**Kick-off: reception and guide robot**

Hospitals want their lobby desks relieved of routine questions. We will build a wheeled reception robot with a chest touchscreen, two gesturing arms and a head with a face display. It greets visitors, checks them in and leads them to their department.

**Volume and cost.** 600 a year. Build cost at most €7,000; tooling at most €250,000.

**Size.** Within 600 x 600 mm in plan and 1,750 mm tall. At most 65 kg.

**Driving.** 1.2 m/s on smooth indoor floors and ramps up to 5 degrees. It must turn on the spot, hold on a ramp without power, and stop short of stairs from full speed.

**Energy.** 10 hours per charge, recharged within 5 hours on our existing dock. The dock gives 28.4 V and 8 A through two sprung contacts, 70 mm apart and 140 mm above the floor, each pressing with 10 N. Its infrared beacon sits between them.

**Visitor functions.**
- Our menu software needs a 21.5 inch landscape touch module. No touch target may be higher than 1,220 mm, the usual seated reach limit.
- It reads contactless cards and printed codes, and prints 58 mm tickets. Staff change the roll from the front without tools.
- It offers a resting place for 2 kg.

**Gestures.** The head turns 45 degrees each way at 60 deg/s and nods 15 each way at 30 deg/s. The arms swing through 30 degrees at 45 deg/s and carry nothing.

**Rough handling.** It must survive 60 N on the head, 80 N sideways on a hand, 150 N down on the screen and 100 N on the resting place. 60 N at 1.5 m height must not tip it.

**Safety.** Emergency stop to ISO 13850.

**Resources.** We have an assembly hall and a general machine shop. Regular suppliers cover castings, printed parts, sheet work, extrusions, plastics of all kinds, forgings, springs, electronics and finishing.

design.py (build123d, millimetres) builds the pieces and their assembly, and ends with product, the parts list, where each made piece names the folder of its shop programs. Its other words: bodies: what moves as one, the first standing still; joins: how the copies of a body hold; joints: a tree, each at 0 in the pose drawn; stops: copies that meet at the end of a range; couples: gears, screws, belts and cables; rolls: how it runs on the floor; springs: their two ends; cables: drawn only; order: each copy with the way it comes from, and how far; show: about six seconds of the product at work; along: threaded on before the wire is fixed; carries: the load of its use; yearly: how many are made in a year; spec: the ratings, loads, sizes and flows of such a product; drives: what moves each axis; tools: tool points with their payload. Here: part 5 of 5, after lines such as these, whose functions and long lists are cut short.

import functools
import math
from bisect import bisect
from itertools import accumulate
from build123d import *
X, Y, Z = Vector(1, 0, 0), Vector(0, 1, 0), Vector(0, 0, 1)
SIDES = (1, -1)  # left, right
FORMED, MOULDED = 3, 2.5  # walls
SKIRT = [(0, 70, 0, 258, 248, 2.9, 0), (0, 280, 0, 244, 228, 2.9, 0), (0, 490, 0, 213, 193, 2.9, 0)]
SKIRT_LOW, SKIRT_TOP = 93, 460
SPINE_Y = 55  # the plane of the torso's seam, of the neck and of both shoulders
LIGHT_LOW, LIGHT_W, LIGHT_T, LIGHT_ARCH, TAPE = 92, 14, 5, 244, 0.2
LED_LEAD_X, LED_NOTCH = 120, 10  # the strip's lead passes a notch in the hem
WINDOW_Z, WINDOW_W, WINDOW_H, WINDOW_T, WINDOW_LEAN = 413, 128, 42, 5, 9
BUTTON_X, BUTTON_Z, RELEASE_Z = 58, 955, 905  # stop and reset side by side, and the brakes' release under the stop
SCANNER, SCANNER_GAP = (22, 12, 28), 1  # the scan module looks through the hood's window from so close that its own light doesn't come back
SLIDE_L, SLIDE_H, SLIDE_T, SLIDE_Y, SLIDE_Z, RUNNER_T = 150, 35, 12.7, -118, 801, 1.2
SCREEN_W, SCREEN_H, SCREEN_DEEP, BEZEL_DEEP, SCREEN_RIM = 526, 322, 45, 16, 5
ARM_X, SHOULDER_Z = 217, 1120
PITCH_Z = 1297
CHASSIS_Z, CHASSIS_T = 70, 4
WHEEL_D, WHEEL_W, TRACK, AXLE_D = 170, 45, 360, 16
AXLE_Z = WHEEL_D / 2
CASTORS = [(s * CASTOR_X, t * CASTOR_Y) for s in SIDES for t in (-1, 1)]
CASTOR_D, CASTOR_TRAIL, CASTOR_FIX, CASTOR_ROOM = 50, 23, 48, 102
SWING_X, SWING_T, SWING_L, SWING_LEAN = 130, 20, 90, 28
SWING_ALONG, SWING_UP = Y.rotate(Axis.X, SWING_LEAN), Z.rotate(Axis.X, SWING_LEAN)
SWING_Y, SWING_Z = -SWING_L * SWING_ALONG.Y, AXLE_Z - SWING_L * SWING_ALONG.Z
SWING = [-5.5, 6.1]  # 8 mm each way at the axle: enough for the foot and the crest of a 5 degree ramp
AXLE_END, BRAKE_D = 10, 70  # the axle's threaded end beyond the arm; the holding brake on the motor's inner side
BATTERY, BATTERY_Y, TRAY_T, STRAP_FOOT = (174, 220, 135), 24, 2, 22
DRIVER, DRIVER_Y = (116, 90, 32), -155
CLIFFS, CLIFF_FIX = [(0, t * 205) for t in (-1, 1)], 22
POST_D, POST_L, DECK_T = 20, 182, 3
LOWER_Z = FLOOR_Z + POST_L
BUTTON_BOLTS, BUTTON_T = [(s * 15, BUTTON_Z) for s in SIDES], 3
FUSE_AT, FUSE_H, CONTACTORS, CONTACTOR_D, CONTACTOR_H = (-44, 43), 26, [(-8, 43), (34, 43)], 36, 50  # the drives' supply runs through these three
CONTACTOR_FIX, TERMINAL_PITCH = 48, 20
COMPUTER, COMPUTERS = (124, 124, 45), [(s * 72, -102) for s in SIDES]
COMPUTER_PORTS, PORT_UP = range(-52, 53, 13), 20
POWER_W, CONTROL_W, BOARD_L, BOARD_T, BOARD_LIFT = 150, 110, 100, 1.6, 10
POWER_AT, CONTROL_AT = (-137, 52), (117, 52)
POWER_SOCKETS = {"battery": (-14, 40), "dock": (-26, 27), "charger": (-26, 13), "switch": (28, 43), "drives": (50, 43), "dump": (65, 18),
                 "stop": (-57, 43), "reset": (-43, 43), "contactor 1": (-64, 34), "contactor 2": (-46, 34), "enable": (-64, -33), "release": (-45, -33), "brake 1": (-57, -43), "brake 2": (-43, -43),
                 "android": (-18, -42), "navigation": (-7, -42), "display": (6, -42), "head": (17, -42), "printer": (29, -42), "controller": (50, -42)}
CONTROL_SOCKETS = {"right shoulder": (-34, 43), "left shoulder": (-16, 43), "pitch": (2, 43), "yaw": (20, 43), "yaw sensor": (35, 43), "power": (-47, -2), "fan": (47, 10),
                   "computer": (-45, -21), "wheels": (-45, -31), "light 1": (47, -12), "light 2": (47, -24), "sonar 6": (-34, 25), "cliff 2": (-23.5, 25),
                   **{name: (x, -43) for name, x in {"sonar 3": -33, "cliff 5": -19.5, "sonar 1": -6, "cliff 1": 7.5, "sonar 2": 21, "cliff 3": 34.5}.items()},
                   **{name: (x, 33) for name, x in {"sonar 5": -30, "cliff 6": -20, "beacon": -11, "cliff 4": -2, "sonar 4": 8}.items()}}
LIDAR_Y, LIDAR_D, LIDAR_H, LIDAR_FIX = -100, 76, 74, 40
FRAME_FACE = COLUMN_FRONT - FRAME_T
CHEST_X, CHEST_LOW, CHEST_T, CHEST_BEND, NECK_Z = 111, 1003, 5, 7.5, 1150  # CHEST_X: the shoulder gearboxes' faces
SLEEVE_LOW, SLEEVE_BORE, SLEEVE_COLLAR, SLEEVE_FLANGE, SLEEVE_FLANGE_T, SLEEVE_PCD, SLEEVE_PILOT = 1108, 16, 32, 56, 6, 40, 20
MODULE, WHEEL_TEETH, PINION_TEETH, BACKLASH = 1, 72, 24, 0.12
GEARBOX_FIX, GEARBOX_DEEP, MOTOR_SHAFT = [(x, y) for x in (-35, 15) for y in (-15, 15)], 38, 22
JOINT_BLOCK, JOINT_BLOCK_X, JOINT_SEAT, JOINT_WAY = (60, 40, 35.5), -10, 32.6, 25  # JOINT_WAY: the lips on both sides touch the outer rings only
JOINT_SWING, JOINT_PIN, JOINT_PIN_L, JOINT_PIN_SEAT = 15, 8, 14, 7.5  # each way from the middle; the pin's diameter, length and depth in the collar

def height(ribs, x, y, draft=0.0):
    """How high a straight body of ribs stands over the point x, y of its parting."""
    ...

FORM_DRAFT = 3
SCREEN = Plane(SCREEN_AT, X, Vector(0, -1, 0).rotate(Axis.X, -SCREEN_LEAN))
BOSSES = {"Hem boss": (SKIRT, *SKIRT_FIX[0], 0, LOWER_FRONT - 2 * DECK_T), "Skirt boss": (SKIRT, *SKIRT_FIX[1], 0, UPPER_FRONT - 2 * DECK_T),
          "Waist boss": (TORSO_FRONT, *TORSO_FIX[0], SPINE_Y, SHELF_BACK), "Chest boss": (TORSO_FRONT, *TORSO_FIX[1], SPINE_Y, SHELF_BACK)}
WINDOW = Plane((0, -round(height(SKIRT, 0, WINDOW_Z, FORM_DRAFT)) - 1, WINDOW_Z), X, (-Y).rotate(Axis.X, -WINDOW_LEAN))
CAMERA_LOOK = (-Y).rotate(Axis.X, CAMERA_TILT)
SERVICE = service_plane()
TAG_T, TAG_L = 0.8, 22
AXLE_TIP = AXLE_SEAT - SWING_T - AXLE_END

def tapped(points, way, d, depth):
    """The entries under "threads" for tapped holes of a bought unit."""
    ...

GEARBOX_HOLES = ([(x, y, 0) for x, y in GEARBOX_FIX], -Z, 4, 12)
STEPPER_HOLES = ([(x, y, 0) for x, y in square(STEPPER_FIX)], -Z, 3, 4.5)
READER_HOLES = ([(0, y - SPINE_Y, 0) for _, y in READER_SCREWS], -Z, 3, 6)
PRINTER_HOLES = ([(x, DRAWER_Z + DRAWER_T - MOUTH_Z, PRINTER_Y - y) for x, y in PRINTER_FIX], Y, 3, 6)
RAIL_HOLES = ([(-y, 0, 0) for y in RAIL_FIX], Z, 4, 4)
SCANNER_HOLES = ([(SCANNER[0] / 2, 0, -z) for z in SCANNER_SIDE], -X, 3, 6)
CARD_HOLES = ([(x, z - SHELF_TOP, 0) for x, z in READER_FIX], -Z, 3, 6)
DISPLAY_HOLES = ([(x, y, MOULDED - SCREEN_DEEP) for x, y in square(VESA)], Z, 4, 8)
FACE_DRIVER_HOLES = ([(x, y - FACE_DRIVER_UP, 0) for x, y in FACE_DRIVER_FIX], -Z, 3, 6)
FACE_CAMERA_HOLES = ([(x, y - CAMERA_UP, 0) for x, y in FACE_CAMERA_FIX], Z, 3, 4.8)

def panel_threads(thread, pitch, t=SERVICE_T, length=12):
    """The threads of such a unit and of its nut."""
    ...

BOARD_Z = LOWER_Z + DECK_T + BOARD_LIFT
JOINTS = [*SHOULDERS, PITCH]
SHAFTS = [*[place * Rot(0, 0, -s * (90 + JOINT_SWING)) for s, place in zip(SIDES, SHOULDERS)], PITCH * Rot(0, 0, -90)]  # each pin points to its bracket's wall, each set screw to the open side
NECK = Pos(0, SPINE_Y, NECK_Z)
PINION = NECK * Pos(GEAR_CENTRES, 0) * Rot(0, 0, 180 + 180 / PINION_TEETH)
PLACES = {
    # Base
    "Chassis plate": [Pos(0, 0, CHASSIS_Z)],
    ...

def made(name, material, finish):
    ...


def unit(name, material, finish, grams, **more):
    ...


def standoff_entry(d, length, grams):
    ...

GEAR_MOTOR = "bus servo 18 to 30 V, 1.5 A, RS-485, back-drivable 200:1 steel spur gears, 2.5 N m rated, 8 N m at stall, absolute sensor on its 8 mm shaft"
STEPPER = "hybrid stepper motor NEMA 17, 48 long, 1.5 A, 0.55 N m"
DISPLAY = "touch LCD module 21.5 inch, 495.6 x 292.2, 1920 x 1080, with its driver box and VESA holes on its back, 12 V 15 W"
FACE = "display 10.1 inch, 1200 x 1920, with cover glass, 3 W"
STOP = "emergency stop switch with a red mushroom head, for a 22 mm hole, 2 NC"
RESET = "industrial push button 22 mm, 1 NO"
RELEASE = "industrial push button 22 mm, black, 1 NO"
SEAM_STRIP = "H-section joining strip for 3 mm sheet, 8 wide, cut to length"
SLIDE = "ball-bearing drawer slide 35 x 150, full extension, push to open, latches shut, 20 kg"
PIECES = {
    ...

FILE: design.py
    "Window wedge": made("Window wedge", "ABS", "black plastic"),
    "Sensor window": made("Sensor window", "acrylic", "#1d2233 plastic"),
    "Column screw": {"bought": "ISO7380 M5x16"},
    "Band": made("Band", "ABS", "black plastic"),
    "Band screw": {"bought": "ISO7380 M4x8"},
    "Band roof": made("Band roof", "aluminium 5052-H32", "black paint"),
    "Roof screw": {"bought": "TAPPING 2.9x9.5"},
    "Waist frame": made("Waist frame", "aluminium 5052-H32", "aluminium"),
    "Waist clinch nut": {"bought": "CLINCH M4"},
    "Waist standoff": standoff_entry(4, 60, 18),
    "Waist web": made("Waist web", "aluminium 5052-H32", "aluminium"),
    "Web clinch nut": {"bought": "CLINCH M4"},
    "Web screw": {"bought": "ISO7380 M4x8"},
    "Cable clamp": unit("self-adhesive flat cable clamp, 50 wide, with a hinged, foam-lined bar", "PA6", "grey plastic", 4),
    "Shelf": made("Shelf", "ABS", "black plastic"),
    "Shelf screw": {"bought": "ISO7380 M4x8"},
    "Scanner bracket": made("Scanner bracket", "steel DC01", "zinc steel"),
    "Scanner": unit("miniature code scan module 22 x 12 x 28 with decoder, field 45 x 35 degrees, USB 5 V", "plastic", "black plastic", 9, threads=tapped(*SCANNER_HOLES)),
    "Scanner screw": {"bought": "ISO7380 M3x6"},
    "Card reader": unit("contactless card reader 13.56 MHz, USB 5 V", "plastic", "grey", 110, threads=tapped(*CARD_HOLES)),
    "Module screw": {"bought": "ISO7380 M3x8"},
    "Scanner window": made("Scanner window", "acrylic", "#1d2233 plastic"),
    "Drawer hanger": made("Drawer hanger", "aluminium 5052-H32", "aluminium"),
    "Hanger clinch nut": {"bought": "CLINCH M4"},
    "Hanger screw": {"bought": "ISO7380 M4x8"},
    "Slide rail": unit(SLIDE, "zinc steel", "zinc steel", 125, threads=tapped(*RAIL_HOLES)),
    "Slide runner": unit(SLIDE, "zinc steel", "zinc steel", 45),
    "Rail screw": {"bought": "ISO7380 M4x6"},
    "Runner screw": {"bought": "ISO7380 M4x6"},
    "Printer tray": made("Printer tray", "aluminium 5052-H32", "aluminium"),
    "Tray clinch nut": {"bought": "CLINCH M4"},
    "Paper door": made("Paper door", "ABS", "white plastic"),
    "Door screw": {"bought": "TAPPING 2.9x9.5"},
    "Printer": unit("kiosk thermal printer 58 mm with cutter, ticket bezel and drop-in roll holder, 12 V 2 A", "steel", "black paint", 540, threads=tapped(*PRINTER_HOLES)),
    "Printer screw": {"bought": "ISO7380 M3x6"},
    "Button plate": made("Button plate", "aluminium 5052-H32", "yellow paint"),
    "Stop plate": made("Stop plate", "aluminium 5052-H32", "yellow paint"),
    "Stop button": unit(STOP, "pa6", "black plastic", 42, threads=panel_threads(22, 1.5)[0]),
    "Stop button head": unit(STOP, "pa6", "red plastic", 14),
    "Stop button nut": unit(STOP, "pa6", "grey plastic", 4, threads=panel_threads(22, 1.5, BUTTON_T)[1]),
    "Reset button": unit(RESET, "pa6", "#2a5fb4 plastic", 34, threads=panel_threads(22, 1.5)[0]),
    "Reset button nut": unit(RESET, "pa6", "grey plastic", 4, threads=panel_threads(22, 1.5, BUTTON_T)[1]),
    "Release button": unit(RELEASE, "pa6", "black plastic", 34, threads=panel_threads(22, 1.5)[0]),
    "Release button nut": unit(RELEASE, "pa6", "grey plastic", 4, threads=panel_threads(22, 1.5, BUTTON_T)[1]),
    "Chest bracket": made("Chest bracket", "aluminium 5052-H32", "aluminium"),
    "Chest clinch nut": {"bought": "CLINCH M4"},
    "Chest standoff": standoff_entry(4, 40, 12),
    "Gear motor": unit(GEAR_MOTOR, "aluminium", "black paint", 220, threads=tapped(*GEARBOX_HOLES)),
    "Gear motor shaft": unit(GEAR_MOTOR, "steel", "steel", 20),
    "Motor plate": made("Motor plate", "aluminium 5052-H32", "aluminium"),
    "Joint block": made("Joint block", "aluminium 6061-T6", "aluminium"),
    "Shoulder screw": {"bought": "ISO4762 M4x50"},
    "Pitch screw": {"bought": "ISO4762 M4x50"},
    "Joint shaft": made("Joint shaft", "steel C45", "steel"),
    "Pitch shaft": made("Pitch shaft", "steel C45", "steel"),
    "Joint inner ring": {"bought": "BEARING 6002"},
    "Joint outer ring": {"bought": "BEARING 6002"},
    "Shaft set screw": {"bought": "ISO4026 M5x10"},
    "Joint pin": {"bought": "ISO2338 8x14"},
    "Joint hub": made("Joint hub", "steel C45", "steel"),
    "Hub screw": {"bought": "ISO7380 M4x10"},
    "Shaft washer": unit("large washer ISO 7093 M6, 18 x 1.6", "zinc steel", "zinc steel", 2.8),
    "Shaft screw": {"bought": "ISO7380 M6x16"},
    "Yaw motor": unit(STEPPER, "steel", "black paint", 366, threads=tapped(*STEPPER_HOLES)),
    "Yaw motor shaft": unit(STEPPER, "steel", "steel", 4),
    "Yaw motor screw": {"bought": "ISO7380 M3x8"},
    "Yaw pinion": made("Yaw pinion", "brass C360", "brass"),
    "Pinion set screw": {"bought": "ISO4026 M3x6"},
    "Angle reader": unit("absolute magnetic angle sensor, reader, 3.3 V", "plastic", "black plastic", 12, threads=tapped(*READER_HOLES)),
    "Reader screw": {"bought": "ISO7380 M3x10"},
    "Neck housing": made("Neck housing", "aluminium 6061-T6", "aluminium"),
    "Housing screw": {"bought": "ISO4762 M4x10"},
    "Stop pin": {"bought": "ISO2338 5x14"},
    "Neck inner ring": {"bought": "BEARING 6805"},
    "Neck outer ring": {"bought": "BEARING 6805"},
    "Neck spacer": made("Neck spacer", "aluminium 6061-T6", "aluminium"),
    "Neck circlip": unit("external circlip DIN 471 25 x 1.2", "spring steel", "blackened steel", 2, flexible=True),
    "Magnet ring": unit("magnet ring 33 x 25 x 5 for an absolute angle sensor", "ferrite", "dark grey", 9),
    "Neck sleeve": made("Neck sleeve", "aluminium 6061-T6", "aluminium"),
    "Wheel key": unit("parallel key DIN 6885 A 5 x 5 x 16", "steel", "steel", 2.9),
    "Yaw wheel": made("Yaw wheel", "acetal (POM)", "white plastic"),
    "Skirt front": made("Skirt front", "ABS", "white plastic"),
    "Skirt back": made("Skirt back", "ABS", "white plastic"),
    "Torso front": made("Torso front", "ABS", "white plastic"),
    "Torso back": made("Torso back", "ABS", "white plastic"),
    "Hem boss": made("Hem boss", "ABS", "white plastic"),
    "Skirt boss": made("Skirt boss", "ABS", "white plastic"),
    "Waist boss": made("Waist boss", "ABS", "white plastic"),
    "Chest boss": made("Chest boss", "ABS", "white plastic"),
    "Boss insert": {"bought": "INSERT M4x8"},
    "Boss screw": {"bought": "ISO7380 M4x10"},
    "Skirt screw": {"bought": "ISO7380 M4x10"},
    "Torso screw": {"bought": "ISO7380 M4x10"},
    "Light guide": made("Light guide", "acrylic", "#cdeeff plastic"),
    "LED strip": unit("side-bending LED strip 12 V 4 W, blue, 6 wide, self-adhesive", "silicone", "#7fd0ff plastic", 14),
    "Hem strip": unit(SEAM_STRIP, "PVC", "white plastic", 3),
    "Skirt strip": unit(SEAM_STRIP, "PVC", "white plastic", 5),
    "Torso strip": unit(SEAM_STRIP, "PVC", "white plastic", 13),
    "Shoulder strip": unit(SEAM_STRIP, "PVC", "white plastic", 5),
    "Screen bezel": made("Screen bezel", "ABS", "black plastic"),
    "Screen gasket": unit("self-adhesive foam tape 6 x 1.5", "foam", "black rubber", 2),
    "Chest panel": unit(DISPLAY, "glass", "#d9f7f3 paint", 950),
    "Chest display": unit(DISPLAY, "steel", "zinc steel", 2000, threads=tapped(*DISPLAY_HOLES)),
    "Screen back": made("Screen back", "ABS", "black plastic"),
    "Bezel screw": {"bought": "TAPPING 2.9x9.5"},
    "Chest cowl": made("Chest cowl", "ABS", "black plastic"),
    "Left screen arm": made("Left screen arm", "aluminium 5052-H32", "aluminium"),
    "Right screen arm": made("Right screen arm", "aluminium 5052-H32", "aluminium"),
    "Screen clinch nut": {"bought": "CLINCH M4"},
    "VESA screw": {"bought": "ISO7380 M4x12"},
    "Screen arm screw": {"bought": "ISO4762 M4x12"},
    "Left arm inner": made("Left arm inner", "ABS", "white plastic"),
    "Left arm outer": made("Left arm outer", "ABS", "white plastic"),
    "Right arm inner": made("Right arm inner", "ABS", "white plastic"),
    "Right arm outer": made("Right arm outer", "ABS", "white plastic"),
    "Arm plate": made("Arm plate", "mild steel S235", "zinc steel"),
    "Arm plate screw": {"bought": "TAPPING 3.9x16"},
    "Arm screw": {"bought": "TAPPING 2.9x9.5"},
    "Palm cup": made("Palm cup", "ABS", "#d5d6de plastic"),
    "Shoulder plug": unit("snap-in hole plug 20, domed", "PA6", "white plastic", 1.2),
    "Yoke bracket": made("Yoke bracket", "mild steel S235", "zinc steel"),
    "Yoke bracket screw": {"bought": "ISO7380 M4x10"},
    "Pitch pivot": made("Pitch pivot", "aluminium 6061-T6", "aluminium"),
    "Pivot screw": {"bought": "ISO7380 M3x6"},
    "Yoke front": made("Yoke front", "ABS", "black plastic"),
    "Yoke back": made("Yoke back", "ABS", "black plastic"),
    "Yoke screw": {"bought": "TAPPING 2.9x13"},
    "Head bracket": made("Head bracket", "aluminium 5052-H32", "aluminium"),
    "Pitch bush": unit("plastic clip bearing 18 x 20 for 2 mm sheet, slit", "acetal (POM)", "dark grey plastic", 0.8, flexible=True),
    "Face driver": unit("USB-C driver board for a 10.1 inch panel, 12 V, with a hub for the camera", "FR4", "green", 45, threads=tapped(*FACE_DRIVER_HOLES)),
    "Face driver screw": {"bought": "ISO7380 M3x6"},
    "Face camera": unit("USB camera and microphone array bar, 5 V", "plastic", "black plastic", 18, threads=tapped(*FACE_CAMERA_HOLES)),
    "Face camera screw": {"bought": "ISO7380 M3x6"},
    "Head front": made("Head front", "ABS", "white plastic"),
    "Face tape": unit("double-sided acrylic foam tape 12 x 0.5", "foam", "black rubber", 4),
    "Face glass": unit(FACE, "glass", "black paint", 170),
    "Face panel": unit(FACE, "glass", "#3f9bea paint", 90),
    "Head bracket screw": {"bought": "TAPPING 2.9x9.5"},
    "Head back": made("Head back", "ABS", "white plastic"),
    "Head screw": {"bought": "TAPPING 2.9x9.5"},
}


def copies(*names):
    """All copies of those pieces."""
    return [f"{name}-{k + 1}" for name in names for k in range(len(PLACES[name]))]


def share(k, parts, *names):
    """The copies of those pieces that fall to the k-th of so many like assemblies."""
    return [copy for name in names for copy in copies(name)[k * len(PLACES[name]) // parts:(k + 1) * len(PLACES[name]) // parts]]


def put(what, way=None, travel=40):
    step = {"put": copies(what) if isinstance(what, str) and what in PLACES else [what] if isinstance(what, str) else what}
    return step if way is None else {**step, "from": list(way), "travel": travel}


def group(name, way, travel, *steps):
    """Built aside, then put in."""
    return [{"group": name, "steps": list(steps)}, put("@" + name, way, travel)]


def each(names, way, travel):
    """One step for each of the copies, along its own axis."""
    return [put([copy], Plane(PLACES[copy.rpartition("-")[0]][int(copy.rpartition("-")[2]) - 1]).z_dir * way, travel) for copy in names]


def swing_steps(k):
    """The wheel on its arm and block comes in from the side, and is dowelled and screwed from above."""
    out, mine = X * SIDES[k], lambda *names: share(k, 2, *names)
    return [*group(f"swing arm {k + 1}", out, 130, put(mine("Swing arm")), *each(mine("Swing bush"), 1, 15), put(mine("Pivot block"), -Y, 60), put(mine("Pivot pin"), out, 60), put(mine("Pin clip"), -Z, 25),
                   put(mine("Hub stator", "Hub rotor", "Hub tyre"), out, 50), put(mine("Axle screw"), SWING_UP, 25), put(mine("Axle nut"), -out, 15), put(mine("Spring seat"), SWING_UP, 25)),
            put(mine("Block dowel"), Z, 15), put(mine("Block screw"), Z, 20), put(mine("Wheel spring"), SWING_UP, 20),
            *group(f"spring bracket {k + 1}", SWING_UP, 50, put(mine("Spring bracket")), put(mine("Bump stop"), -SWING_UP, 15)), put(mine("Bracket screw"), Z, 25), put(mine("Bracket nut"), -Z, 15)]


def cliff_steps(k):
    screws = copies("Cliff screw")[2 * len(CLIFFS):]
    return group(f"cliff sensor {k + 1}", Z, 20, put(share(k, 4, "Cliff bracket")), *each([f"Cliff sensor-{len(CLIFFS) + k + 1}"], 1, 10), *each(screws[2 * k:2 * k + 2], 1, 12))


def web_steps(k):
    return [*group(f"web {k + 1}", Z * -SIDES[k], 45, put(share(k, 2, "Waist web")), *each(share(k, 2, "Web clinch nut"), 1, 6)), *each(share(k, 2, "Web screw"), 1, 12)]


def drawer_steps():
    tray = group("tray", -Z, 110, put("Printer tray"), *each(copies("Tray clinch nut"), 1, 6), put("Paper door", -Y, 20), put("Door screw", Y, 14), put("Printer", Y, 40), put("Printer screw", -Z, 10),
                 *[put(share(k, 2, "Slide rail", "Slide runner"), X * s, 20) for k, s in enumerate(SIDES)], *each(copies("Runner screw"), 1, 20))
    return [tray[0], *group("drawer", -Y, 170, put("Drawer hanger"), put("Hanger clinch nut", -Z, 6), tray[1], *each(copies("Rail screw"), 1, 10)), put("Hanger screw", Z, 12)]


SHAFT_COPIES = copies("Joint shaft", "Pitch shaft")


def joint_steps(k):
    """The servo goes on its plate from one side; the shaft, and then the block over its bearings, from the other.
    The pin is pressed through one of the block's slots, with the collar on an anvil in the other."""
    place, mine = Plane(SHAFTS[k]), lambda *names: share(k, 3, *names)
    inner, outer = mine("Joint inner ring"), mine("Joint outer ring")
    return [put(mine("Motor plate")), put(mine("Gear motor", "Gear motor shaft"), -place.z_dir, 25),
            *group(f"joint {k + 1}", place.z_dir, 25, put(SHAFT_COPIES[k]), put([inner[0], outer[0]], -place.z_dir, 12), put([inner[1], outer[1]], place.z_dir, 80)),
            put(mine("Shaft set screw"), -place.x_dir, 15), put(mine("Joint block"), place.z_dir, 105), put(mine("Joint pin"), place.x_dir, 16)]


def shoulder_steps(k):
    return [*group(f"shoulder {k + 1}", Z, 130, *joint_steps(k)), put(share(k, 2, "Shoulder screw"), X * SIDES[k], 45)]


def hub_steps(k, travel):
    """The screw draws the hub against the square's shoulder."""
    return [put(share(k, 3, name), Plane(JOINTS[k]).z_dir, travel) for name in ("Shaft washer", "Shaft screw")]


def arm_steps(k):
    side, out, mine = ("Left", "Right")[k], X * SIDES[k], lambda *names: share(k, 2, *names)
    return [*group(f"arm {k + 1}", out, 60, put(side + " arm inner"), put(mine("Arm plate"), out, 45), put(mine("Arm plate screw"), out, 45), put(share(k, 3, "Joint hub"), out, 45), put(share(k, 3, "Hub screw"), out, 45),
                   put(mine("Palm cup"), out, 40), put(side + " arm outer", out, 70), put(mine("Arm screw"), -out, 75)),
            *hub_steps(k, 75), put(mine("Shoulder plug"), out, 12)]


def front_shell_steps(shell, bosses, strips, k):
    """The bosses are cemented in a jig that holds them at the frame's holes, and the shell by its rim."""
    return [put(shell), *[put(name, Y, 80) for name in bosses], put(share(k, 2, "Boss insert"), Y, 15), put(copies(*strips), Y, 10)]


INSIDE, UP_SCREEN = -SERVICE.z_dir, SCREEN.z_dir
ORDER = [
    put("Chassis plate"), *[put(share(k, 4, "Castor plate", "Castor fork", "Castor wheel"), -Z, 30) for k in range(4)], put("Castor screw", -Z, 24),
    *[step for k in range(4) for step in cliff_steps(k)], put("Castor nut", Z, 15), put("Skid", -Z, 15), put("Skid screw", Z, 24),
    put("Droop stop", Z, 15), *swing_steps(0), *swing_steps(1),
    put("Ballast", -Z, 30), put("Ballast screw", Z, 20),
    put("Battery tray", Z, 20), put("Battery", Z, 40), *group("battery strap", Z, 150, put("Battery strap"), put("Battery pad", -Z, 20)), put("Strap screw", Z, 15), put("Wheel driver", Z, 20), put("Driver screw", Z, 15),
    put("Dock bracket", Z, 20), put("Dock screw", Z, 15),
    *group("contacts", Y, 30, put("Contact block"), put("Dock contact", Y, 30),
           *[put(name, -Y, 20) for name in ("Contact washer", "Contact thin nut", "Ring terminal", "Contact disc spring", "Contact nut")]), put("Contact block screw", Y, 20),
    put("Beacon receiver", Y, 30), put("Beacon nut", -Y, 16),
    put(share(0, 2, "Post"), Z, 20), put(share(0, 2, "Post screw"), -Z, 20), put("Pan standoff", -Z, 15),
    {"group": "column", "steps": [put("Column foot"), put("Column", Z, 20)]},
    *group("lower deck", Z, 50, put("Lower deck"), *each(copies("Lower clinch nut"), 1, 6), put("Edge strip", Z, 10), put("@column", Z, 20), put("Foot bolt", Z, 20), put("Foot nut", -Z, 15),
           *each(copies("Rivet nut"), 1, 14)),
    put("Post stud", Z, 25), put(share(1, 2, "Post"), Z, 20),
    put(copies("Navigation computer", "Screen computer"), Z, 60), put("Computer screw", Z, 15),
    put("Board standoff", Z, 12), put(copies("Power board", "Controller board"), Z, 20), put("Board screw", Z, 12), put(copies("Drive fuse", "Contactor"), Z, 20), put("Contactor screw", Z, 15),
    put("Dump resistor", Z, 20), put("Resistor screw", Z, 20),
    *group("service panel", Y, 80, put("Service panel"), put("Fan", INSIDE, 10), put("Fan screw", -INSIDE, 40), put("Fan nut", INSIDE, 12),
           put("Speaker", INSIDE, 10), put("Speaker screw", -INSIDE, 14), put("Speaker nut", INSIDE, 40),
           put(copies("Charge socket", "Main switch"), -INSIDE, 40), put(copies("Socket nut", "Switch nut"), INSIDE, 35)), put("Service screw", Z, 12),
    *group("upper deck", Z, 790, put("Upper deck"), *each(copies("Deck clinch nut"), 1, 6), put("Depth camera", CAMERA_LOOK, 20), put("Camera screw", -CAMERA_LOOK, 12),
           put("Window wedge", CAMERA_LOOK, 10), put("Sensor window", WINDOW.z_dir, 15), put("Lidar", Z, 20), put("Lidar screw", -Z, 12)),
    put(share(1, 2, "Post screw"), Z, 20), put(copies("Column screw")[:2], -Y, 20),
    put("Band", Z, 750), put("Band screw", Z, 30), put("Band roof", Z, 650), put("Roof screw", Z, 14),
    *group("waist frame", -Y, 60, put("Waist frame"), *each(copies("Waist clinch nut"), 1, 6), put("Waist standoff", Y, 12), put("Cable clamp", -Y, 10), *web_steps(0), *web_steps(1)),
    put(copies("Column screw")[2:6], -Y, 20),
    *group("shelf", -Y, 130, put("Shelf"), put("Stop plate", -Y, 60), put(share(1, 2, "Stop button", "Stop button head"), -Y, 60), put(share(1, 2, "Stop button nut"), Y, 160), put("Card reader", Y, 135),
           *group("scanner", Y, 80, put("Scanner bracket"), put("Scanner", -X, 10), put("Scanner screw", X, 10)), put("Module screw", -Y, 12), put("Scanner window", -Y, 8)),
    put("Shelf screw", -Y, 12), *drawer_steps(),
    *group("buttons", Y, 60, put("Button plate"), put(share(0, 2, "Stop button", "Stop button head"), Y, 55), put(copies("Reset button", "Release button"), Y, 50),
           put(share(0, 2, "Stop button nut") + copies("Reset button nut", "Release button nut"), -Y, 50)),
    put(copies("Column screw")[10:], Y, 20),
    *group("chest bracket", -Y, 60, put("Chest bracket"), put("Chest clinch nut", -Y, 6), put("Chest standoff", Y, 12)),
    put(copies("Column screw")[6:10], -Y, 20), *shoulder_steps(0), *shoulder_steps(1),
    put(copies("Yaw motor", "Yaw motor shaft"), -Z, 30), put("Yaw motor screw", Z, 10), put("Yaw pinion", Z, 25), *each(copies("Pinion set screw"), 1, 10),
    put("Angle reader", -Z, 10), put("Reader screw", Z, 10),
    {"group": "neck housing", "steps": [put("Neck housing"), put("Stop pin", Z, 15), put(["Neck inner ring-1", "Neck outer ring-1"], -Z, 12), put(["Neck inner ring-2", "Neck outer ring-2"], Z, 12)]},
    *group("neck", Z, 70, put("Neck sleeve"), put("Wheel key", X, 8), put("Yaw wheel", -Z, 75), put("Neck spacer-2", -Z, 55), put("@neck housing", -Z, 60), put("Neck spacer-1", -Z, 15),
           put("Neck circlip", -Z, 12), put("Magnet ring", -Z, 10)), {"put": copies("Housing screw"), "path": [[0, 0, -56], [0, -200, 0]]},
    *group("pan", -Z, 100, put("Base pan"), put(copies("Cliff sensor")[:len(CLIFFS)], Z, 20), put(copies("Cliff screw")[:2 * len(CLIFFS)], -Z, 12), *each(copies("Sonar"), -1, 18)), put("Pan screw", -Z, 14),
    *group("skirt front", -Y, 270, *front_shell_steps("Skirt front", ("Hem boss", "Skirt boss"), ("Hem strip", "Skirt strip"), 0), put("LED strip-1", -Y, 270), put("Light guide-1", -Y, 270)),
    put(share(0, 2, "Boss screw"), Y, 430),
    *group("torso front", -Y, 320, *front_shell_steps("Torso front", ("Waist boss", "Chest boss"), ("Torso strip", "Shoulder strip"), 1)), put(share(1, 2, "Boss screw"), Y, 14),
    *group("screen", -Y, 260, put("Screen bezel"), put("Screen gasket", -UP_SCREEN, 20), put(copies("Chest panel", "Chest display"), -UP_SCREEN, 40), put("Screen back", -UP_SCREEN, 40), put("Bezel screw", -UP_SCREEN, 30), put("Chest cowl", -UP_SCREEN, 30),
           put(copies("Left screen arm", "Right screen arm"), Y, 140), put("Screen clinch nut", -Y, 6), put("VESA screw", -UP_SCREEN, 16)), put("Screen arm screw", Y, 14),
    *group("skirt back", Y, 270, put("Skirt back"), put("LED strip-2", Y, 270), put("Light guide-2", Y, 270)), put("Skirt screw", Y, 24),
    put("Torso back", Y, 150), put("Torso screw", Y, 26), *arm_steps(0), *arm_steps(1),
    put("Yoke bracket", Z, 12), put("Yoke bracket screw", Z, 14),
    {"group": "head frame", "steps": [put("Head bracket"), put("Pitch bush", -X, 10), *group("pitch joint", -X, 45, *joint_steps(2)), put("Pitch screw", X, 55),
                                      put("Face driver", Y, 12), put("Face driver screw", -Y, 10), put("Face camera", -Y, 12), put("Face camera screw", Y, 10)]},
    {"put": ["@head frame"], "path": [[-13, 0, 0], [0, 0, 70]]}, put("Pitch pivot", -X, 40), put("Pivot screw", -X, 10), put("Joint hub-3", X, 20), put(share(2, 3, "Hub screw"), X, 14), *hub_steps(2, 22),
    put("Yoke front", -Y, 45), put("Yoke back", Y, 70), put("Yoke screw", Y, 75),
    *group("face", -Y, 55, put("Head front"), put("Face tape", -Y, 12), put(copies("Face glass", "Face panel"), -Y, 12)), put("Head bracket screw", Y, 14),
    put("Head back", Y, 95), put("Head screw", Y, 95),
]


def pairs(first, second, how):
    return [[a, b, how] for a, b in zip(first, second * len(first) if len(second) == 1 else second)]


def twice(names):
    return [name for name in names for _ in SIDES]


BOSS_COPIES = copies(*BOSSES)
# Set screws, shaft screws and all screws in tapped metal take thread locker
JOINS = [
    ["Column-1", "Column foot-1", "weld"],  # MIG, 2 mm fillet all round
    *pairs(copies("Droop stop"), ["Chassis plate-1"], "glue"), *pairs(copies("Swing bush"), twice(copies("Swing arm")), "press"), *pairs(copies("Block dowel"), twice(copies("Pivot block")), "press"),
    *pairs(copies("Sonar"), ["Base pan-1"], "glue"), *pairs(copies("Window wedge"), ["Depth camera-1"], "glue"), *pairs(copies("Window wedge"), ["Sensor window-1"], "glue"), ["Scanner window-1", "Shelf-1", "glue"],
    *pairs(copies("Rivet nut"), ["Column-1"], "stake"),
    *pairs(copies("Lower clinch nut"), ["Lower deck-1"], "press"), *pairs(copies("Cable clamp"), ["Waist frame-1"], "glue"),
    *pairs(copies("Deck clinch nut"), ["Upper deck-1"], "press"), *pairs(copies("Waist clinch nut"), ["Waist frame-1"], "press"), *pairs(copies("Chest clinch nut"), ["Chest bracket-1"], "press"),
    *pairs(copies("Web clinch nut"), twice(twice(copies("Waist web"))), "press"), *pairs(copies("Hanger clinch nut"), ["Drawer hanger-1"], "press"), *pairs(copies("Tray clinch nut"), ["Printer tray-1"], "press"),
    *pairs(copies("Screen clinch nut"), copies("Left screen arm", "Right screen arm") * 2, "press"),
    *pairs(BOSS_COPIES[:4], ["Skirt front-1"], "glue"), *pairs(BOSS_COPIES[4:], ["Torso front-1"], "glue"),
    *pairs(copies("Boss insert"), BOSS_COPIES, "press"),  # melted in
    *pairs(copies("Light guide"), copies("Skirt front", "Skirt back"), "glue"), *pairs(copies("LED strip"), copies("Skirt front", "Skirt back"), "glue"),
    *pairs(copies("Hem strip", "Skirt strip"), ["Skirt front-1"], "glue"), *pairs(copies("Torso strip", "Shoulder strip"), ["Torso front-1"], "glue"),
    *pairs(copies("Joint inner ring"), twice(SHAFT_COPIES), "press"), *pairs(copies("Joint outer ring"), twice(copies("Joint block")), "press"),
    *pairs(copies("Joint pin"), SHAFT_COPIES, "press"), ["Neck inner ring-2", "Neck sleeve-1", "press"], *pairs(copies("Neck outer ring"), ["Neck housing-1"], "press"),
    ["Stop pin-1", "Neck housing-1", "press"], ["Magnet ring-1", "Neck sleeve-1", "glue"], ["Pitch bush-1", "Head bracket-1", "snap"], ["Screen gasket-1", "Screen bezel-1", "glue"],
    ["Face tape-1", "Head front-1", "glue"], ["Face glass-1", "Face tape-1", "glue"], *pairs(copies("Battery pad"), ["Battery strap-1"], "glue"),
    *pairs(copies("Palm cup"), copies("Left arm outer", "Right arm outer"), "glue"), *pairs(copies("Shoulder plug"), copies("Left arm outer", "Right arm outer"), "snap"),
]

TURNING = ("Gear motor shaft", "Joint inner ring", "Shaft set screw", "Joint pin", "Joint hub", "Hub screw", "Shaft washer", "Shaft screw")
NAMES = ("left", "right")
BODIES = {
    "frame": [],
    **{f"{side} swing arm": share(k, 2, "Swing arm", "Swing bush", "Hub stator", "Axle screw", "Axle nut", "Spring seat") for k, side in enumerate(NAMES)},
    **{f"{side} wheel": share(k, 2, "Hub rotor", "Hub tyre") for k, side in enumerate(NAMES)},
    **{f"castor {part} {k + 1}": [f"Castor {part}-{k + 1}"] for k in range(4) for part in ("fork", "wheel")},
    **{f"{side} arm": share(k, 3, *TURNING) + share(k, 2, "Joint shaft", "Arm plate", "Arm plate screw", "Arm screw", "Palm cup", "Shoulder plug") + copies(f"{side.title()} arm inner", f"{side.title()} arm outer") for k, side in enumerate(NAMES)},
    "drawer": copies("Printer tray", "Tray clinch nut", "Slide runner", "Runner screw", "Paper door", "Door screw", "Printer", "Printer screw"),
    "yaw pinion": copies("Yaw motor shaft", "Yaw pinion", "Pinion set screw"),
    "yoke": share(2, 3, *TURNING) + copies("Pitch shaft", "Neck sleeve", "Neck inner ring", "Neck spacer", "Neck circlip", "Magnet ring", "Wheel key", "Yaw wheel", "Yoke bracket", "Yoke bracket screw", "Pitch pivot", "Pivot screw", "Yoke front", "Yoke back", "Yoke screw"),
    "head": share(2, 3, "Gear motor", "Motor plate", "Joint block", "Joint outer ring")
    + copies("Pitch screw", "Head bracket", "Pitch bush", "Face driver", "Face driver screw", "Face camera", "Face camera screw", "Head front", "Face tape", "Face glass", "Face panel", "Head bracket screw", "Head back", "Head screw"),
}


def hinge(name, on_body, moves, at, axis, **more):
    return {"name": name, "type": "hinge", "on": on_body, "moves": moves, "at": list(at), "axis": list(axis), **more}


AXES = [
    *[hinge(f"{side} suspension", "frame", f"{side} swing arm", (s * SWING_X, SWING_Y, SWING_Z), X, range=SWING) for s, side in zip(SIDES, NAMES)],
    *[hinge(f"{side} wheel", f"{side} swing arm", f"{side} wheel", (s * TRACK / 2, 0, AXLE_Z), X) for s, side in zip(SIDES, NAMES)],
    *[hinge(f"castor swivel {k + 1}", "frame", f"castor fork {k + 1}", (x, y, CHASSIS_Z), Z) for k, (x, y) in enumerate(CASTORS)],
    *[hinge(f"castor roll {k + 1}", f"castor fork {k + 1}", f"castor wheel {k + 1}", (x, y + CASTOR_TRAIL, CASTOR_D / 2), X) for k, (x, y) in enumerate(CASTORS)],
    *[hinge(f"{side} shoulder", "frame", f"{side} arm", (s * CHEST_X, SPINE_Y, SHOULDER_Z), X, range=[0, 2 * JOINT_SWING]) for s, side in zip(SIDES, NAMES)],
    hinge("yaw", "frame", "yoke", NECK.position, Z, range=[-45, 45]),
    hinge("yaw motor", "frame", "yaw pinion", PINION.position, Z),
    hinge("pitch", "yoke", "head", (0, SPINE_Y, PITCH_Z), X, range=[-JOINT_SWING, JOINT_SWING]),
    {"name": "paper drawer", "type": "slide", "on": "frame", "moves": "drawer", "at": [0, SLIDE_Y, SLIDE_Z], "axis": list(-Y), "range": [0, SLIDE_L], "holds_by": ["Slide rail-1", "Slide runner-1"]},
]


# ======== Cables

BEND = 3.3  # least radius, in diameters


def cable(d, start, end, *way, on="frame", finish="black rubber"):
    """way gives its corners: a point, (axis, value) for a run along that axis, a bare axis for a run until level with the end,
    or the name of the body that carries it from there on."""
    corners = [(on, Vector(start))]
    for step in (*way, tuple(end)):
        here = corners[-1][1]
        if isinstance(step, str):
            on = step
            continue
        if isinstance(step, Vector) and step in (X, Y, Z):
            step = (step, step.dot(Vector(end)))
        point = here + step[0] * (step[1] - here.dot(step[0])) if isinstance(step, tuple) and len(step) == 2 else Vector(step)
        if point != here:
            corners.append((on, point))
    runs = [(b - a).normalized() for (_, a), (_, b) in zip(corners, corners[1:])]
    through = [(*corners[0], runs[0])]
    for (body, point), a, b in zip(corners[1:], runs, runs[1:]):
        reach = BEND * d * math.tan(math.radians(a.get_angle(b) / 2))
        through += [(body, point - a * reach, a), (body, point + b * reach, b)]
    return {"d": d, "finish": finish, "through": [[body, list(point), list(run)] for body, point, run in (*through, (*corners[-1], runs[-1]))]}

def power(socket, pin=0):
    return Vector(*POWER_AT, BOARD_Z + BOARD_T) + POWER_SOCKETS[socket] + Y * pin


def control(socket):
    return Vector(*CONTROL_AT, BOARD_Z + BOARD_T) + CONTROL_SOCKETS[socket]


def port(computer, k):
    return Vector(*COMPUTERS[computer], LOWER_Z + DECK_T) + (COMPUTER_PORTS[k], COMPUTER[1] / 2 - 4, PORT_UP)


def lead(copy, *point):
    """Where a cable leaves that copy, from the piece's own coordinates."""
    name, _, number = copy.rpartition("-")
    return (PLACES[name][int(number) - 1] * Pos(*point)).position


def terminal(copy, side):
    """The front or the back terminal of the drives' fuse or of a contactor."""
    return lead(copy, 0, side * TERMINAL_PITCH / 2, FUSE_H if "fuse" in copy else CONTACTOR_H)


def riser(x):
    """Up the waist frame's wall, through both cable clamps on that side."""
    return [(X, x), (Y, FRAME_FACE - 6)]


def drawer_loop(x, y, low):
    """Over the upper clamp and down in a loop, whose slack lets the drawer out."""
    return [(Z, 862), (Y, y), (Z, low), (X, x), "drawer", Z]


def neck_way(k):
    """Up the neck sleeve, along the yoke's right side, round its ear and in through the hollow pivot; three cables lie side by side."""
    y = SPINE_Y + 4 * k
    return [(X, 2), (Y, y), "yoke", *[(x, y, z) for x, z in ((2, 1211.2), (-80, 1211.2), (-102, 1222), (-131, 1222), (-150, 1240), (-150, 1262), (-146, PITCH_Z))], "head"]


NAVIGATION, ANDROID = 0, 1
STRIP_END = (LED_LEAD_X, SKIRT_LOW + 2.5, height(SKIRT, LED_LEAD_X, SKIRT_LOW + 2.5, FORM_DRAFT) + TAPE / 2)
MOTOR_END = (JOINT_BLOCK_X - 29, 0, -GEARBOX_DEEP / 2)
BRAKE_END = (BRAKE_D / 2, 0, -30)
DISPLAY_PLUGS = [lead("Chest display-1", s * 7, 0, MOULDED - SCREEN_DEEP) for s in SIDES]
RED, GREY, BLUE, YELLOW = "red rubber", "grey rubber", "blue rubber", "yellow rubber"

# Rails
#   25.6 V battery (28.4 V on charge), 32 Ah, 60 A peak: charged at 8 A from the dock's contacts or at 5 A from the socket, each through its diodes and the 10 A fuse F2
#   25.6 V drives, 36 A peak: from the pack's own drive socket, in 4 mm2, through the 40 A fuse and two 50 A contactors in series. Its tap to the power board is 4 mm2 too,
#     and ends at the 7.5 A fuses F4 (joints) and F7 (chopper). The chopper holds this rail at 29.3 V: the 6.8 ohm dump resistor takes 126 W, and the wheels feed back 80 W at most
#   25.6 V power board, 15 A fuse F1; behind the 7.5 A fuse F3 and the main switch it feeds the three converters and the stop circuit
#   25.6 V stop circuit, 0.8 A, 2 A fuse F5. Either contact of either stop button (they are in series, joined at the back one's terminals), or the main switch, drops both relays and both contactors, and with them the wheel driver's enable
#     and the brakes' feed; the controller reads that line. After a stop the computers stay on. Only the reset button starts the drives again, with both stop buttons pulled out
#     and both mirror contacts shut: it charges their capacitors through 10 ohm, and then the relays pull in and hold themselves
#   25.6 V brake release, 0.5 A, 2 A fuse F6, ahead of the main switch: while its button is held, the pack or the charger lifts both brakes, and the robot can be pushed
#   12 V A, 3 A: both computers.  12 V B, 3 A: both screens.  12 V C, 3 A: printer (2 A) and controller (0.9 A, with fan and light strips)
#   5 V, 1 A, and 3.3 V, 0.2 A: made on the controller, for it and its sensors
# Motors, all on the drive rail
#   wheels, 6 A rated and 15 A peak each: the dual servo driver, commanded over CAN; phases, Hall sensors and encoder share a cable. Each holding brake has its own lead
#     from the stop circuit, switched by the driver's contact. The controller keeps speeding up and slowing down to 1 m/s2, on a ramp to 0.5, and docks at 0.1 m/s
#   shoulders and pitch, 1.5 A peak each: bus servos with their own drivers, on the controller's RS-485 line, through F4
#   yaw, 1.5 A a phase while it turns: the DRV8825 module on the controller, through F4; the angle reader has its own lead
# Sensors: sonars, cliff sensors, the beacon's receiver and the charging voltage on the controller; lidar and depth camera on the navigation computer; scanner, card reader,
#   printer, touch panel, face camera and speakers on the Android computer. Fan and light strips: a MOSFET each on the controller
#   The depth camera finds stairs and sills in time for a stop from full speed. The cliff sensors are the last guard, and within 1 m of mapped stairs, and whenever it backs, the robot keeps to 0.2 m/s, which they can stop
CABLES = [
    # Through the neck
    cable(3.5, power("head"), lead("Face driver-1", -20, -10, -14), (Z, 432), (Y, 37), *riser(-61.7), (Z, 900), (Y, 51), (X, -35), (Z, 1069), *neck_way(-1), (X, -83), Z, (Y, 75), X, finish=RED),
    cable(3.5, port(ANDROID, 7), lead("Face driver-1", -20, 10, -14), (Y, -29), (Z, 432), *riser(-57.7), (Z, 902), (Y, 55), (Z, 1067), *neck_way(0), (X, -83), (Z, 1433), (Y, 79), X, Z, finish=GREY),
    cable(3.5, control("pitch"), lead("Gear motor-3", *MOTOR_END), (Z, 380), (Y, 51), *riser(35), (Z, 990), (Y, 59), (Z, 1059), *neck_way(1), (X, -83), (Z, 1405), (Y, 84), X, Y),
    cable(1, lead("Face driver-1", 0, -30, -6.8), lead("Face glass-1", 0, -50, -5), Z, on="head", finish="white plastic"),
    cable(2, lead("Face camera-1", 20, -10, 3), lead("Face driver-1", 20, 22, -11), (Z, 1501), Y, on="head"),
    # The drives' supply, the stop circuit and the brakes
    cable(5, lead("Battery-1", -58, -36, BATTERY[2] + 14), terminal("Drive fuse-1", -1), (Z, 243), (X, -22), (Z, 318), terminal("Drive fuse-1", -1) + Z * 33, finish=RED),
    cable(5, terminal("Drive fuse-1", 1), terminal("Contactor-1", 1), (Z, 328), X, finish=RED),
    cable(5, terminal("Contactor-1", -1), terminal("Contactor-2", -1), (Z, 328), X, finish=RED),
    cable(5, terminal("Contactor-2", 1) - Y * 2.5, lead("Wheel driver-1", 20, DRIVER[1] / 2, 18), (Z, 346), (20, -4, 346), (Z, 240), (Y, -93), Z, finish=RED),
    cable(5, lead("Battery-1", -72, -36, BATTERY[2] + 14), lead("Wheel driver-1", -20, DRIVER[1] / 2, 18), (Z, 243), (Y, -93), X, Z),
    cable(5, terminal("Contactor-2", 1) + Y * 2.5, power("drives"), (Z, 336), (power("drives").X, power("drives").Y, 336), finish=RED),
    *[cable(3, power("dump") + X * 4 * s, lead("Dump resistor-1", 0, -33 * s, 9.5), (Z, 348 + 2 * s), X, Y, finish=RED) for s in SIDES],
    cable(3, power("contactor 1"), lead("Contactor-1", -12, 0, CONTACTOR_H - 6), (Z, 334), Y, X, finish=YELLOW),
    cable(3, power("contactor 2"), lead("Contactor-2", -12, 0, CONTACTOR_H - 6), (Z, 338), Y, X, finish=YELLOW),
    cable(4, power("stop"), lead("Stop button-1", 0, 0, -47), (Z, 372), (Y, 48), *riser(-37.5), Z, (Y, 56), X, finish=YELLOW),
    cable(3, lead("Stop button-1", -6, 0, -47), lead("Stop button-2", 0, 0, -47), (Y, 77), Z, finish=YELLOW),
    cable(4, power("reset"), lead("Reset button-1", 0, 0, -43), (Z, 364), (X, -99), (Y, 38), *riser(-66), (Z, 927), (Y, 56), (X, -94), Z, X, finish=YELLOW),
    cable(4, power("release"), lead("Release button-1", 0, 0, -43), (Z, 362), *riser(52.3), (Z, 862), (BUTTON_X, 78, 885), Z, finish=YELLOW),
    cable(4, power("enable"), lead("Wheel driver-1", -46, -22, 14), (Z, 312), (Y, -18), (X, -140), (Z, 240), Y, Z, finish=YELLOW),
    cable(3, lead("Hub stator-1", *BRAKE_END), power("brake 1"), lead("Hub stator-1", *BRAKE_END) + SWING_UP * 40, "frame", (X, 129), (Z, 232), (X, -150), (Y, -12), (Z, 299), X, Y, on="left swing arm"),
    cable(3, lead("Hub stator-2", *BRAKE_END), power("brake 2"), lead("Hub stator-2", *BRAKE_END) + SWING_UP * 40, "frame", (X, -129), (Z, 215), (Y, -12), (Z, 304), X, Y, on="right swing arm"),
    # The other supplies
    cable(6, lead("Battery-1", -65, 0, BATTERY[2] + 14), power("battery"), (Z, 246), (X, -110), (Y, 133), (Z, 305), Y, X, finish=RED),
    cable(6, power("controller"), control("power"), (Z, 356), X, Y, finish=RED),
    cable(3.5, lead("Ring terminal-1", TAG_L, 0, 2.8), power("dock", -2.5), (Z, 211), (Y, 162), (X, -105), (Y, 131), (Z, 311), Y, X),
    cable(3.5, lead("Ring terminal-2", TAG_L, 0, 2.8), power("dock", 2.5), (Z, 207), (Y, 162), (X, -101), (Y, 131), (Z, 315), Y, X, finish=RED),
    cable(4, lead("Charge socket-1", 0, 0, -20), power("charger"), lead("Charge socket-1", 0, 0, -62), (X, -122), (Z, 324), Y, X, finish=RED),
    cable(5, lead("Main switch-1", 0, 0, -32), power("switch"), lead("Main switch-1", 0, 0, -66), (X, -66), (Z, 356), Y, X, finish=RED),
    cable(4, power("navigation"), port(NAVIGATION, 1), (Z, 326), (Y, -18), X, (Z, 298), Z, finish=RED),
    cable(4, power("android"), port(ANDROID, 0), (Z, 320), (Y, -30), X, Z, finish=RED),
    cable(4, power("printer"), lead("Printer-1", -47, 0, -60), (Z, 428), (Y, 40), *riser(-75), *drawer_loop(-47, 50, 690), finish=RED),
    cable(4, power("display"), DISPLAY_PLUGS[1], (Z, 420), (Y, 44), *riser(-53.5), (Z, 904), (Y, -80), X, (Z, DISPLAY_PLUGS[0].Z - 10), DISPLAY_PLUGS[1] - UP_SCREEN * 20, finish=RED),
    # Motors and their sensors
    *[cable(5, lead(f"Hub stator-{k + 1}", 0, 0, AXLE_TIP), lead("Wheel driver-1", s * 46, 20, 14), (X, s * 93), (Z, 125), "frame", Y, Z, on=f"{NAMES[k]} swing arm") for k, s in enumerate(SIDES)],
    cable(4, control("wheels"), lead("Wheel driver-1", 46, -15, 14), (Z, 300), (X, 104), (Y, -7), (Z, 240), Y, Z, finish=BLUE),
    cable(4, control("left shoulder"), lead("Gear motor-1", *MOTOR_END), (Z, 375), (Y, 51), *riser(43.5), (Z, 992), Y, X),
    cable(4, control("right shoulder"), lead("Gear motor-2", *MOTOR_END), (Z, 370), (Y, 57), *riser(39.1), (Z, 991), (Y, 28), X, Y),
    cable(4, control("yaw"), lead("Yaw motor-1", 0, -21.15, -42), (Z, 385), (Y, 51), *riser(48), (Z, 966), (Y, 20), Z),
    cable(3, control("yaw sensor"), lead("Angle reader-1", 0, 0, SLEEVE_LOW - NECK_Z + 1), (Z, 390), (Y, 47), *riser(31.3), (Z, 990), (Y, 34), (Z, 1067), X, Y, finish=GREY),
    # Data
    cable(5, port(NAVIGATION, 0), port(ANDROID, 8), (Y, -27), X, finish=BLUE),
    cable(4, control("computer"), port(NAVIGATION, 4), (Z, 306), (Y, -30), Z, finish=GREY),
    cable(4, lead("Lidar-1", 0, LIDAR_D / 2, 9), port(NAVIGATION, 2), (Y, -30), (Z, 335), X, Z, finish=GREY),
    cable(4, lead("Depth camera-1", 30, 4 - WINDOW_H / 2, 9), port(NAVIGATION, 7), lead("Depth camera-1", 30, -45, 9), (Z, 314), X, (Y, -30), Z, finish=GREY),
    cable(6, port(ANDROID, 2), DISPLAY_PLUGS[0], (Y, -23), (Z, 412), *riser(-48), (Z, 905), (Y, -70), X, (Z, DISPLAY_PLUGS[0].Z - 10), DISPLAY_PLUGS[0] - UP_SCREEN * 20, finish=GREY),
    cable(4, port(ANDROID, 1), lead("Printer-1", 47, 0, -60), (Y, -30), (Z, 404), *riser(-70.5), *drawer_loop(47, 56, 690), finish=GREY),
    cable(4, port(ANDROID, 5), lead("Scanner-1", 0, 0, -SCANNER[2]), (Y, -24), (Z, 390), *riser(-32.2), Z, (Y, 0), X, finish=GREY),
    cable(4, port(ANDROID, 4), lead("Card reader-1", -15, -40, -8), (Y, -30), (Z, 397), *riser(-42.3), Z, (Y, 0), X, finish=GREY),
    cable(3, lead("Speaker-1", 0, 0, 34), port(ANDROID, 3), lead("Speaker-1", 0, 0, 46), (X, -55), (Z, 314), (Y, -34), X, Z),
    cable(3, lead("Speaker-2", 0, 0, 34), port(ANDROID, 6), lead("Speaker-2", 0, 0, 56), X, (Y, -33), Z),
    # Small sensors, light and fan
    cable(3, lead("Cliff sensor-1", 5, -2, 14), control("cliff 1"), (Z, 250), X, (Y, -12), (Z, 305), Y, finish=GREY),
    cable(3, lead("Cliff sensor-2", 6, 6, 14), control("cliff 2"), (Z, 56), (28, 214, 56), (Z, 180), (Y, 186), X, (Y, 130), (Z, 311), Y, finish=GREY),
    cable(3, lead("Cliff sensor-3", 0, 0, 14), control("cliff 3"), lead("Cliff sensor-3", 0, 0, 35), (Z, 210), (control("cliff 3").X, -12, 210), (Z, 305), Y, finish=GREY),
    cable(3, lead("Cliff sensor-4", 0, 0, 14), control("cliff 4"), lead("Cliff sensor-4", 0, 0, 35), (Z, 215), X, (Y, 130), (Z, 305), Y, finish=GREY),
    cable(3, lead("Cliff sensor-5", 0, 0, 14), control("cliff 5"), lead("Cliff sensor-5", 0, 0, 35), (Z, 216), X, (Y, -12), (Z, 305), Y, finish=GREY),
    cable(3, lead("Cliff sensor-6", 0, 0, 14), control("cliff 6"), lead("Cliff sensor-6", 0, 0, 35), (Z, 220), X, (Y, 130), (Z, 305), Y, finish=GREY),
    cable(3, lead("Sonar-1", 0, 0, -18), control("sonar 1"), (Y, -204), (Z, 221), X, (Y, -12), (Z, 306), Y, finish=GREY),
    cable(3, lead("Sonar-2", 0, 0, -18), control("sonar 2"), lead("Sonar-2", 0, 0, -29), (Z, 190), X, (Y, -20), (Z, 306), Y, finish=GREY),
    cable(3, lead("Sonar-3", 0, 0, -18), control("sonar 3"), lead("Sonar-3", 0, 0, -29), (Z, 221), X, (Y, -16), (Z, 305), Y, finish=GREY),
    cable(3, lead("Sonar-4", 0, 0, -18), control("sonar 4"), lead("Sonar-4", 0, 0, -29), (Z, 190), (control("sonar 4").X, 130, 190), (Z, 305), Y, finish=GREY),
    cable(3, lead("Sonar-5", 0, 0, -18), control("sonar 5"), lead("Sonar-5", 0, 0, -29), (Z, 226), X, (Y, 130), (Z, 305), Y, finish=GREY),
    cable(3, lead("Sonar-6", 0, 0, -18), control("sonar 6"), (Y, 212), (X, -28), (Z, 174), (Y, 190), (Z, 232), (X, 69), (Y, 130), (Z, 311), (control("sonar 6").X, control("sonar 6").Y, 311), finish=GREY),
    cable(3, lead("Beacon receiver-1", 0, 0, -26), control("beacon"), (Y, 180), X, (Y, 130), (Z, 305), Y, finish=GREY),
    cable(2.5, lead("LED strip-1", *STRIP_END), control("light 1"), (Y, -212), (Z, 205), (Y, -18), (Z, 311), Y, X),
    cable(2.5, lead("LED strip-2", *STRIP_END), control("light 2"), (Y, 212), (Z, 200), (X, 130), (Y, 121), (Z, 319), Y, X),
    cable(2.5, lead("Fan-1", 0, 40, 12), control("fan"), lead("Fan-1", 0, 54, 12), (Y, 140), (X, 62), Y, X),
]

product = {
    "name": "Reception and guide robot with touchscreen",
    "yearly": 600,
    "pieces": PIECES,
    "bodies": BODIES,
    "joins": JOINS,
    "joints": AXES,
    "couples": [{"follows": "yaw motor", "drive": "yaw", "ratio": -WHEEL_TEETH / PINION_TEETH, "between": ["Yaw pinion-1", "Yaw wheel-1"]}],
    "stops": [
        *[{"joint": f"{side} suspension", "at": at, "between": [f"{a}-{k + 1}", f"{b}-{k + 1}"]} for k, side in enumerate(NAMES) for at, a, b in zip(SWING, ("Swing arm", "Spring seat"), ("Droop stop", "Bump stop"))],
        *[{"joint": joint, "at": middle + s * JOINT_SWING, "between": [f"Joint pin-{k + 1}", f"Joint block-{k + 1}"]}
          for k, (joint, middle) in enumerate((("left shoulder", JOINT_SWING), ("right shoulder", JOINT_SWING), ("pitch", 0))) for s in SIDES],
    ],
    "springs": [{"copy": f"Wheel spring-{k + 1}", "from": ["frame", list(PLACES["Bump stop"][k].position)], "to": [f"{side} swing arm", list(PLACES["Spring seat"][k].position)]} for k, side in enumerate(NAMES)],
    "drives": [
        *[{"joint": f"{side} wheel", "by": [f"Hub stator-{k + 1}", f"Hub rotor-{k + 1}"], "rated": 4, "peak": 10, "speed": 810, "brake": True} for k, side in enumerate(NAMES)],  # 1.2 m/s
        # The servos' current limit sets their peak, and they give way above it. Without power, arms and head sink slowly on their stop pins
        *[{"joint": f"{side} shoulder", "by": [f"Gear motor-{k + 1}", f"Gear motor shaft-{k + 1}"], "rated": 2.5, "peak": 3, "speed": 45} for k, side in enumerate(NAMES)],
        {"joint": "yaw", "by": ["Yaw motor-1", "Yaw motor shaft-1"], "rated": 0.8, "peak": 1.5, "speed": 60},
        {"joint": "pitch", "by": ["Gear motor-3", "Gear motor shaft-3"], "rated": 2.5, "peak": 3, "speed": 30},
    ],
    "tools": [{"on": f"Palm cup-{k + 1}", "at": list(place.position), "payload_kg": 0} for k, place in enumerate(PLACES["Palm cup"])],  # the fists carry nothing
    "rolls": {"along": [0, -1, 0], "wheels": [*[[f"{side} wheel", f"Hub tyre-{k + 1}"] for k, side in enumerate(NAMES)], *[[f"castor roll {k + 1}", f"Castor wheel-{k + 1}"] for k in range(4)]]},
    "carries": [{"on": ["Shelf-1"], "newtons": 20}],
    "cables": CABLES,
    "order": ORDER,
    "show": [
        {"move": {"roll": 350}, "seconds": 1.3},
        {"light": True, "seconds": 0.3},
        {"move": {"yaw": 45, "pitch": -10}, "seconds": 0.9},
        {"move": {"yaw": -45, "pitch": 0}, "seconds": 1.5},
        {"move": {"yaw": 0, "pitch": 15, "left shoulder": 30}, "seconds": 0.9},
        {"move": {"roll": 600, "pitch": 0, "left shoulder": 0, "right shoulder": 30}, "seconds": 0.9},
        {"move": {"roll": 800, "right shoulder": 0}, "seconds": 0.8},
    ],
    "spec": {
        "grams": 62000,
        "size": [SCREEN_W, None, 1575], "volts": 25.6, "run_hours": 10,
        "watts": 73.5,  # the mean over a shift: computers, screens, sensors, fan and light 55 with the converters' loss, contactors 5, drives and brakes 13.5; nine tenths of the pack are 737 Wh
        "loads": [  # a push on the head or a pull on a fist until the robot tips or turns; a hand that leans on the screen or the shelf
            *[{"on": "Head front-1", "newtons": 60, "way": list(way)} for way in (X, Y)], {"on": "Left arm outer-1", "newtons": 80, "way": list(X), "at": list(PLACES["Palm cup"][0].position)},
            {"on": "Screen bezel-1", "newtons": 150, "way": list(-Z)}, {"on": "Shelf-1", "newtons": 100, "way": list(-Z)},
        ],
    },
}
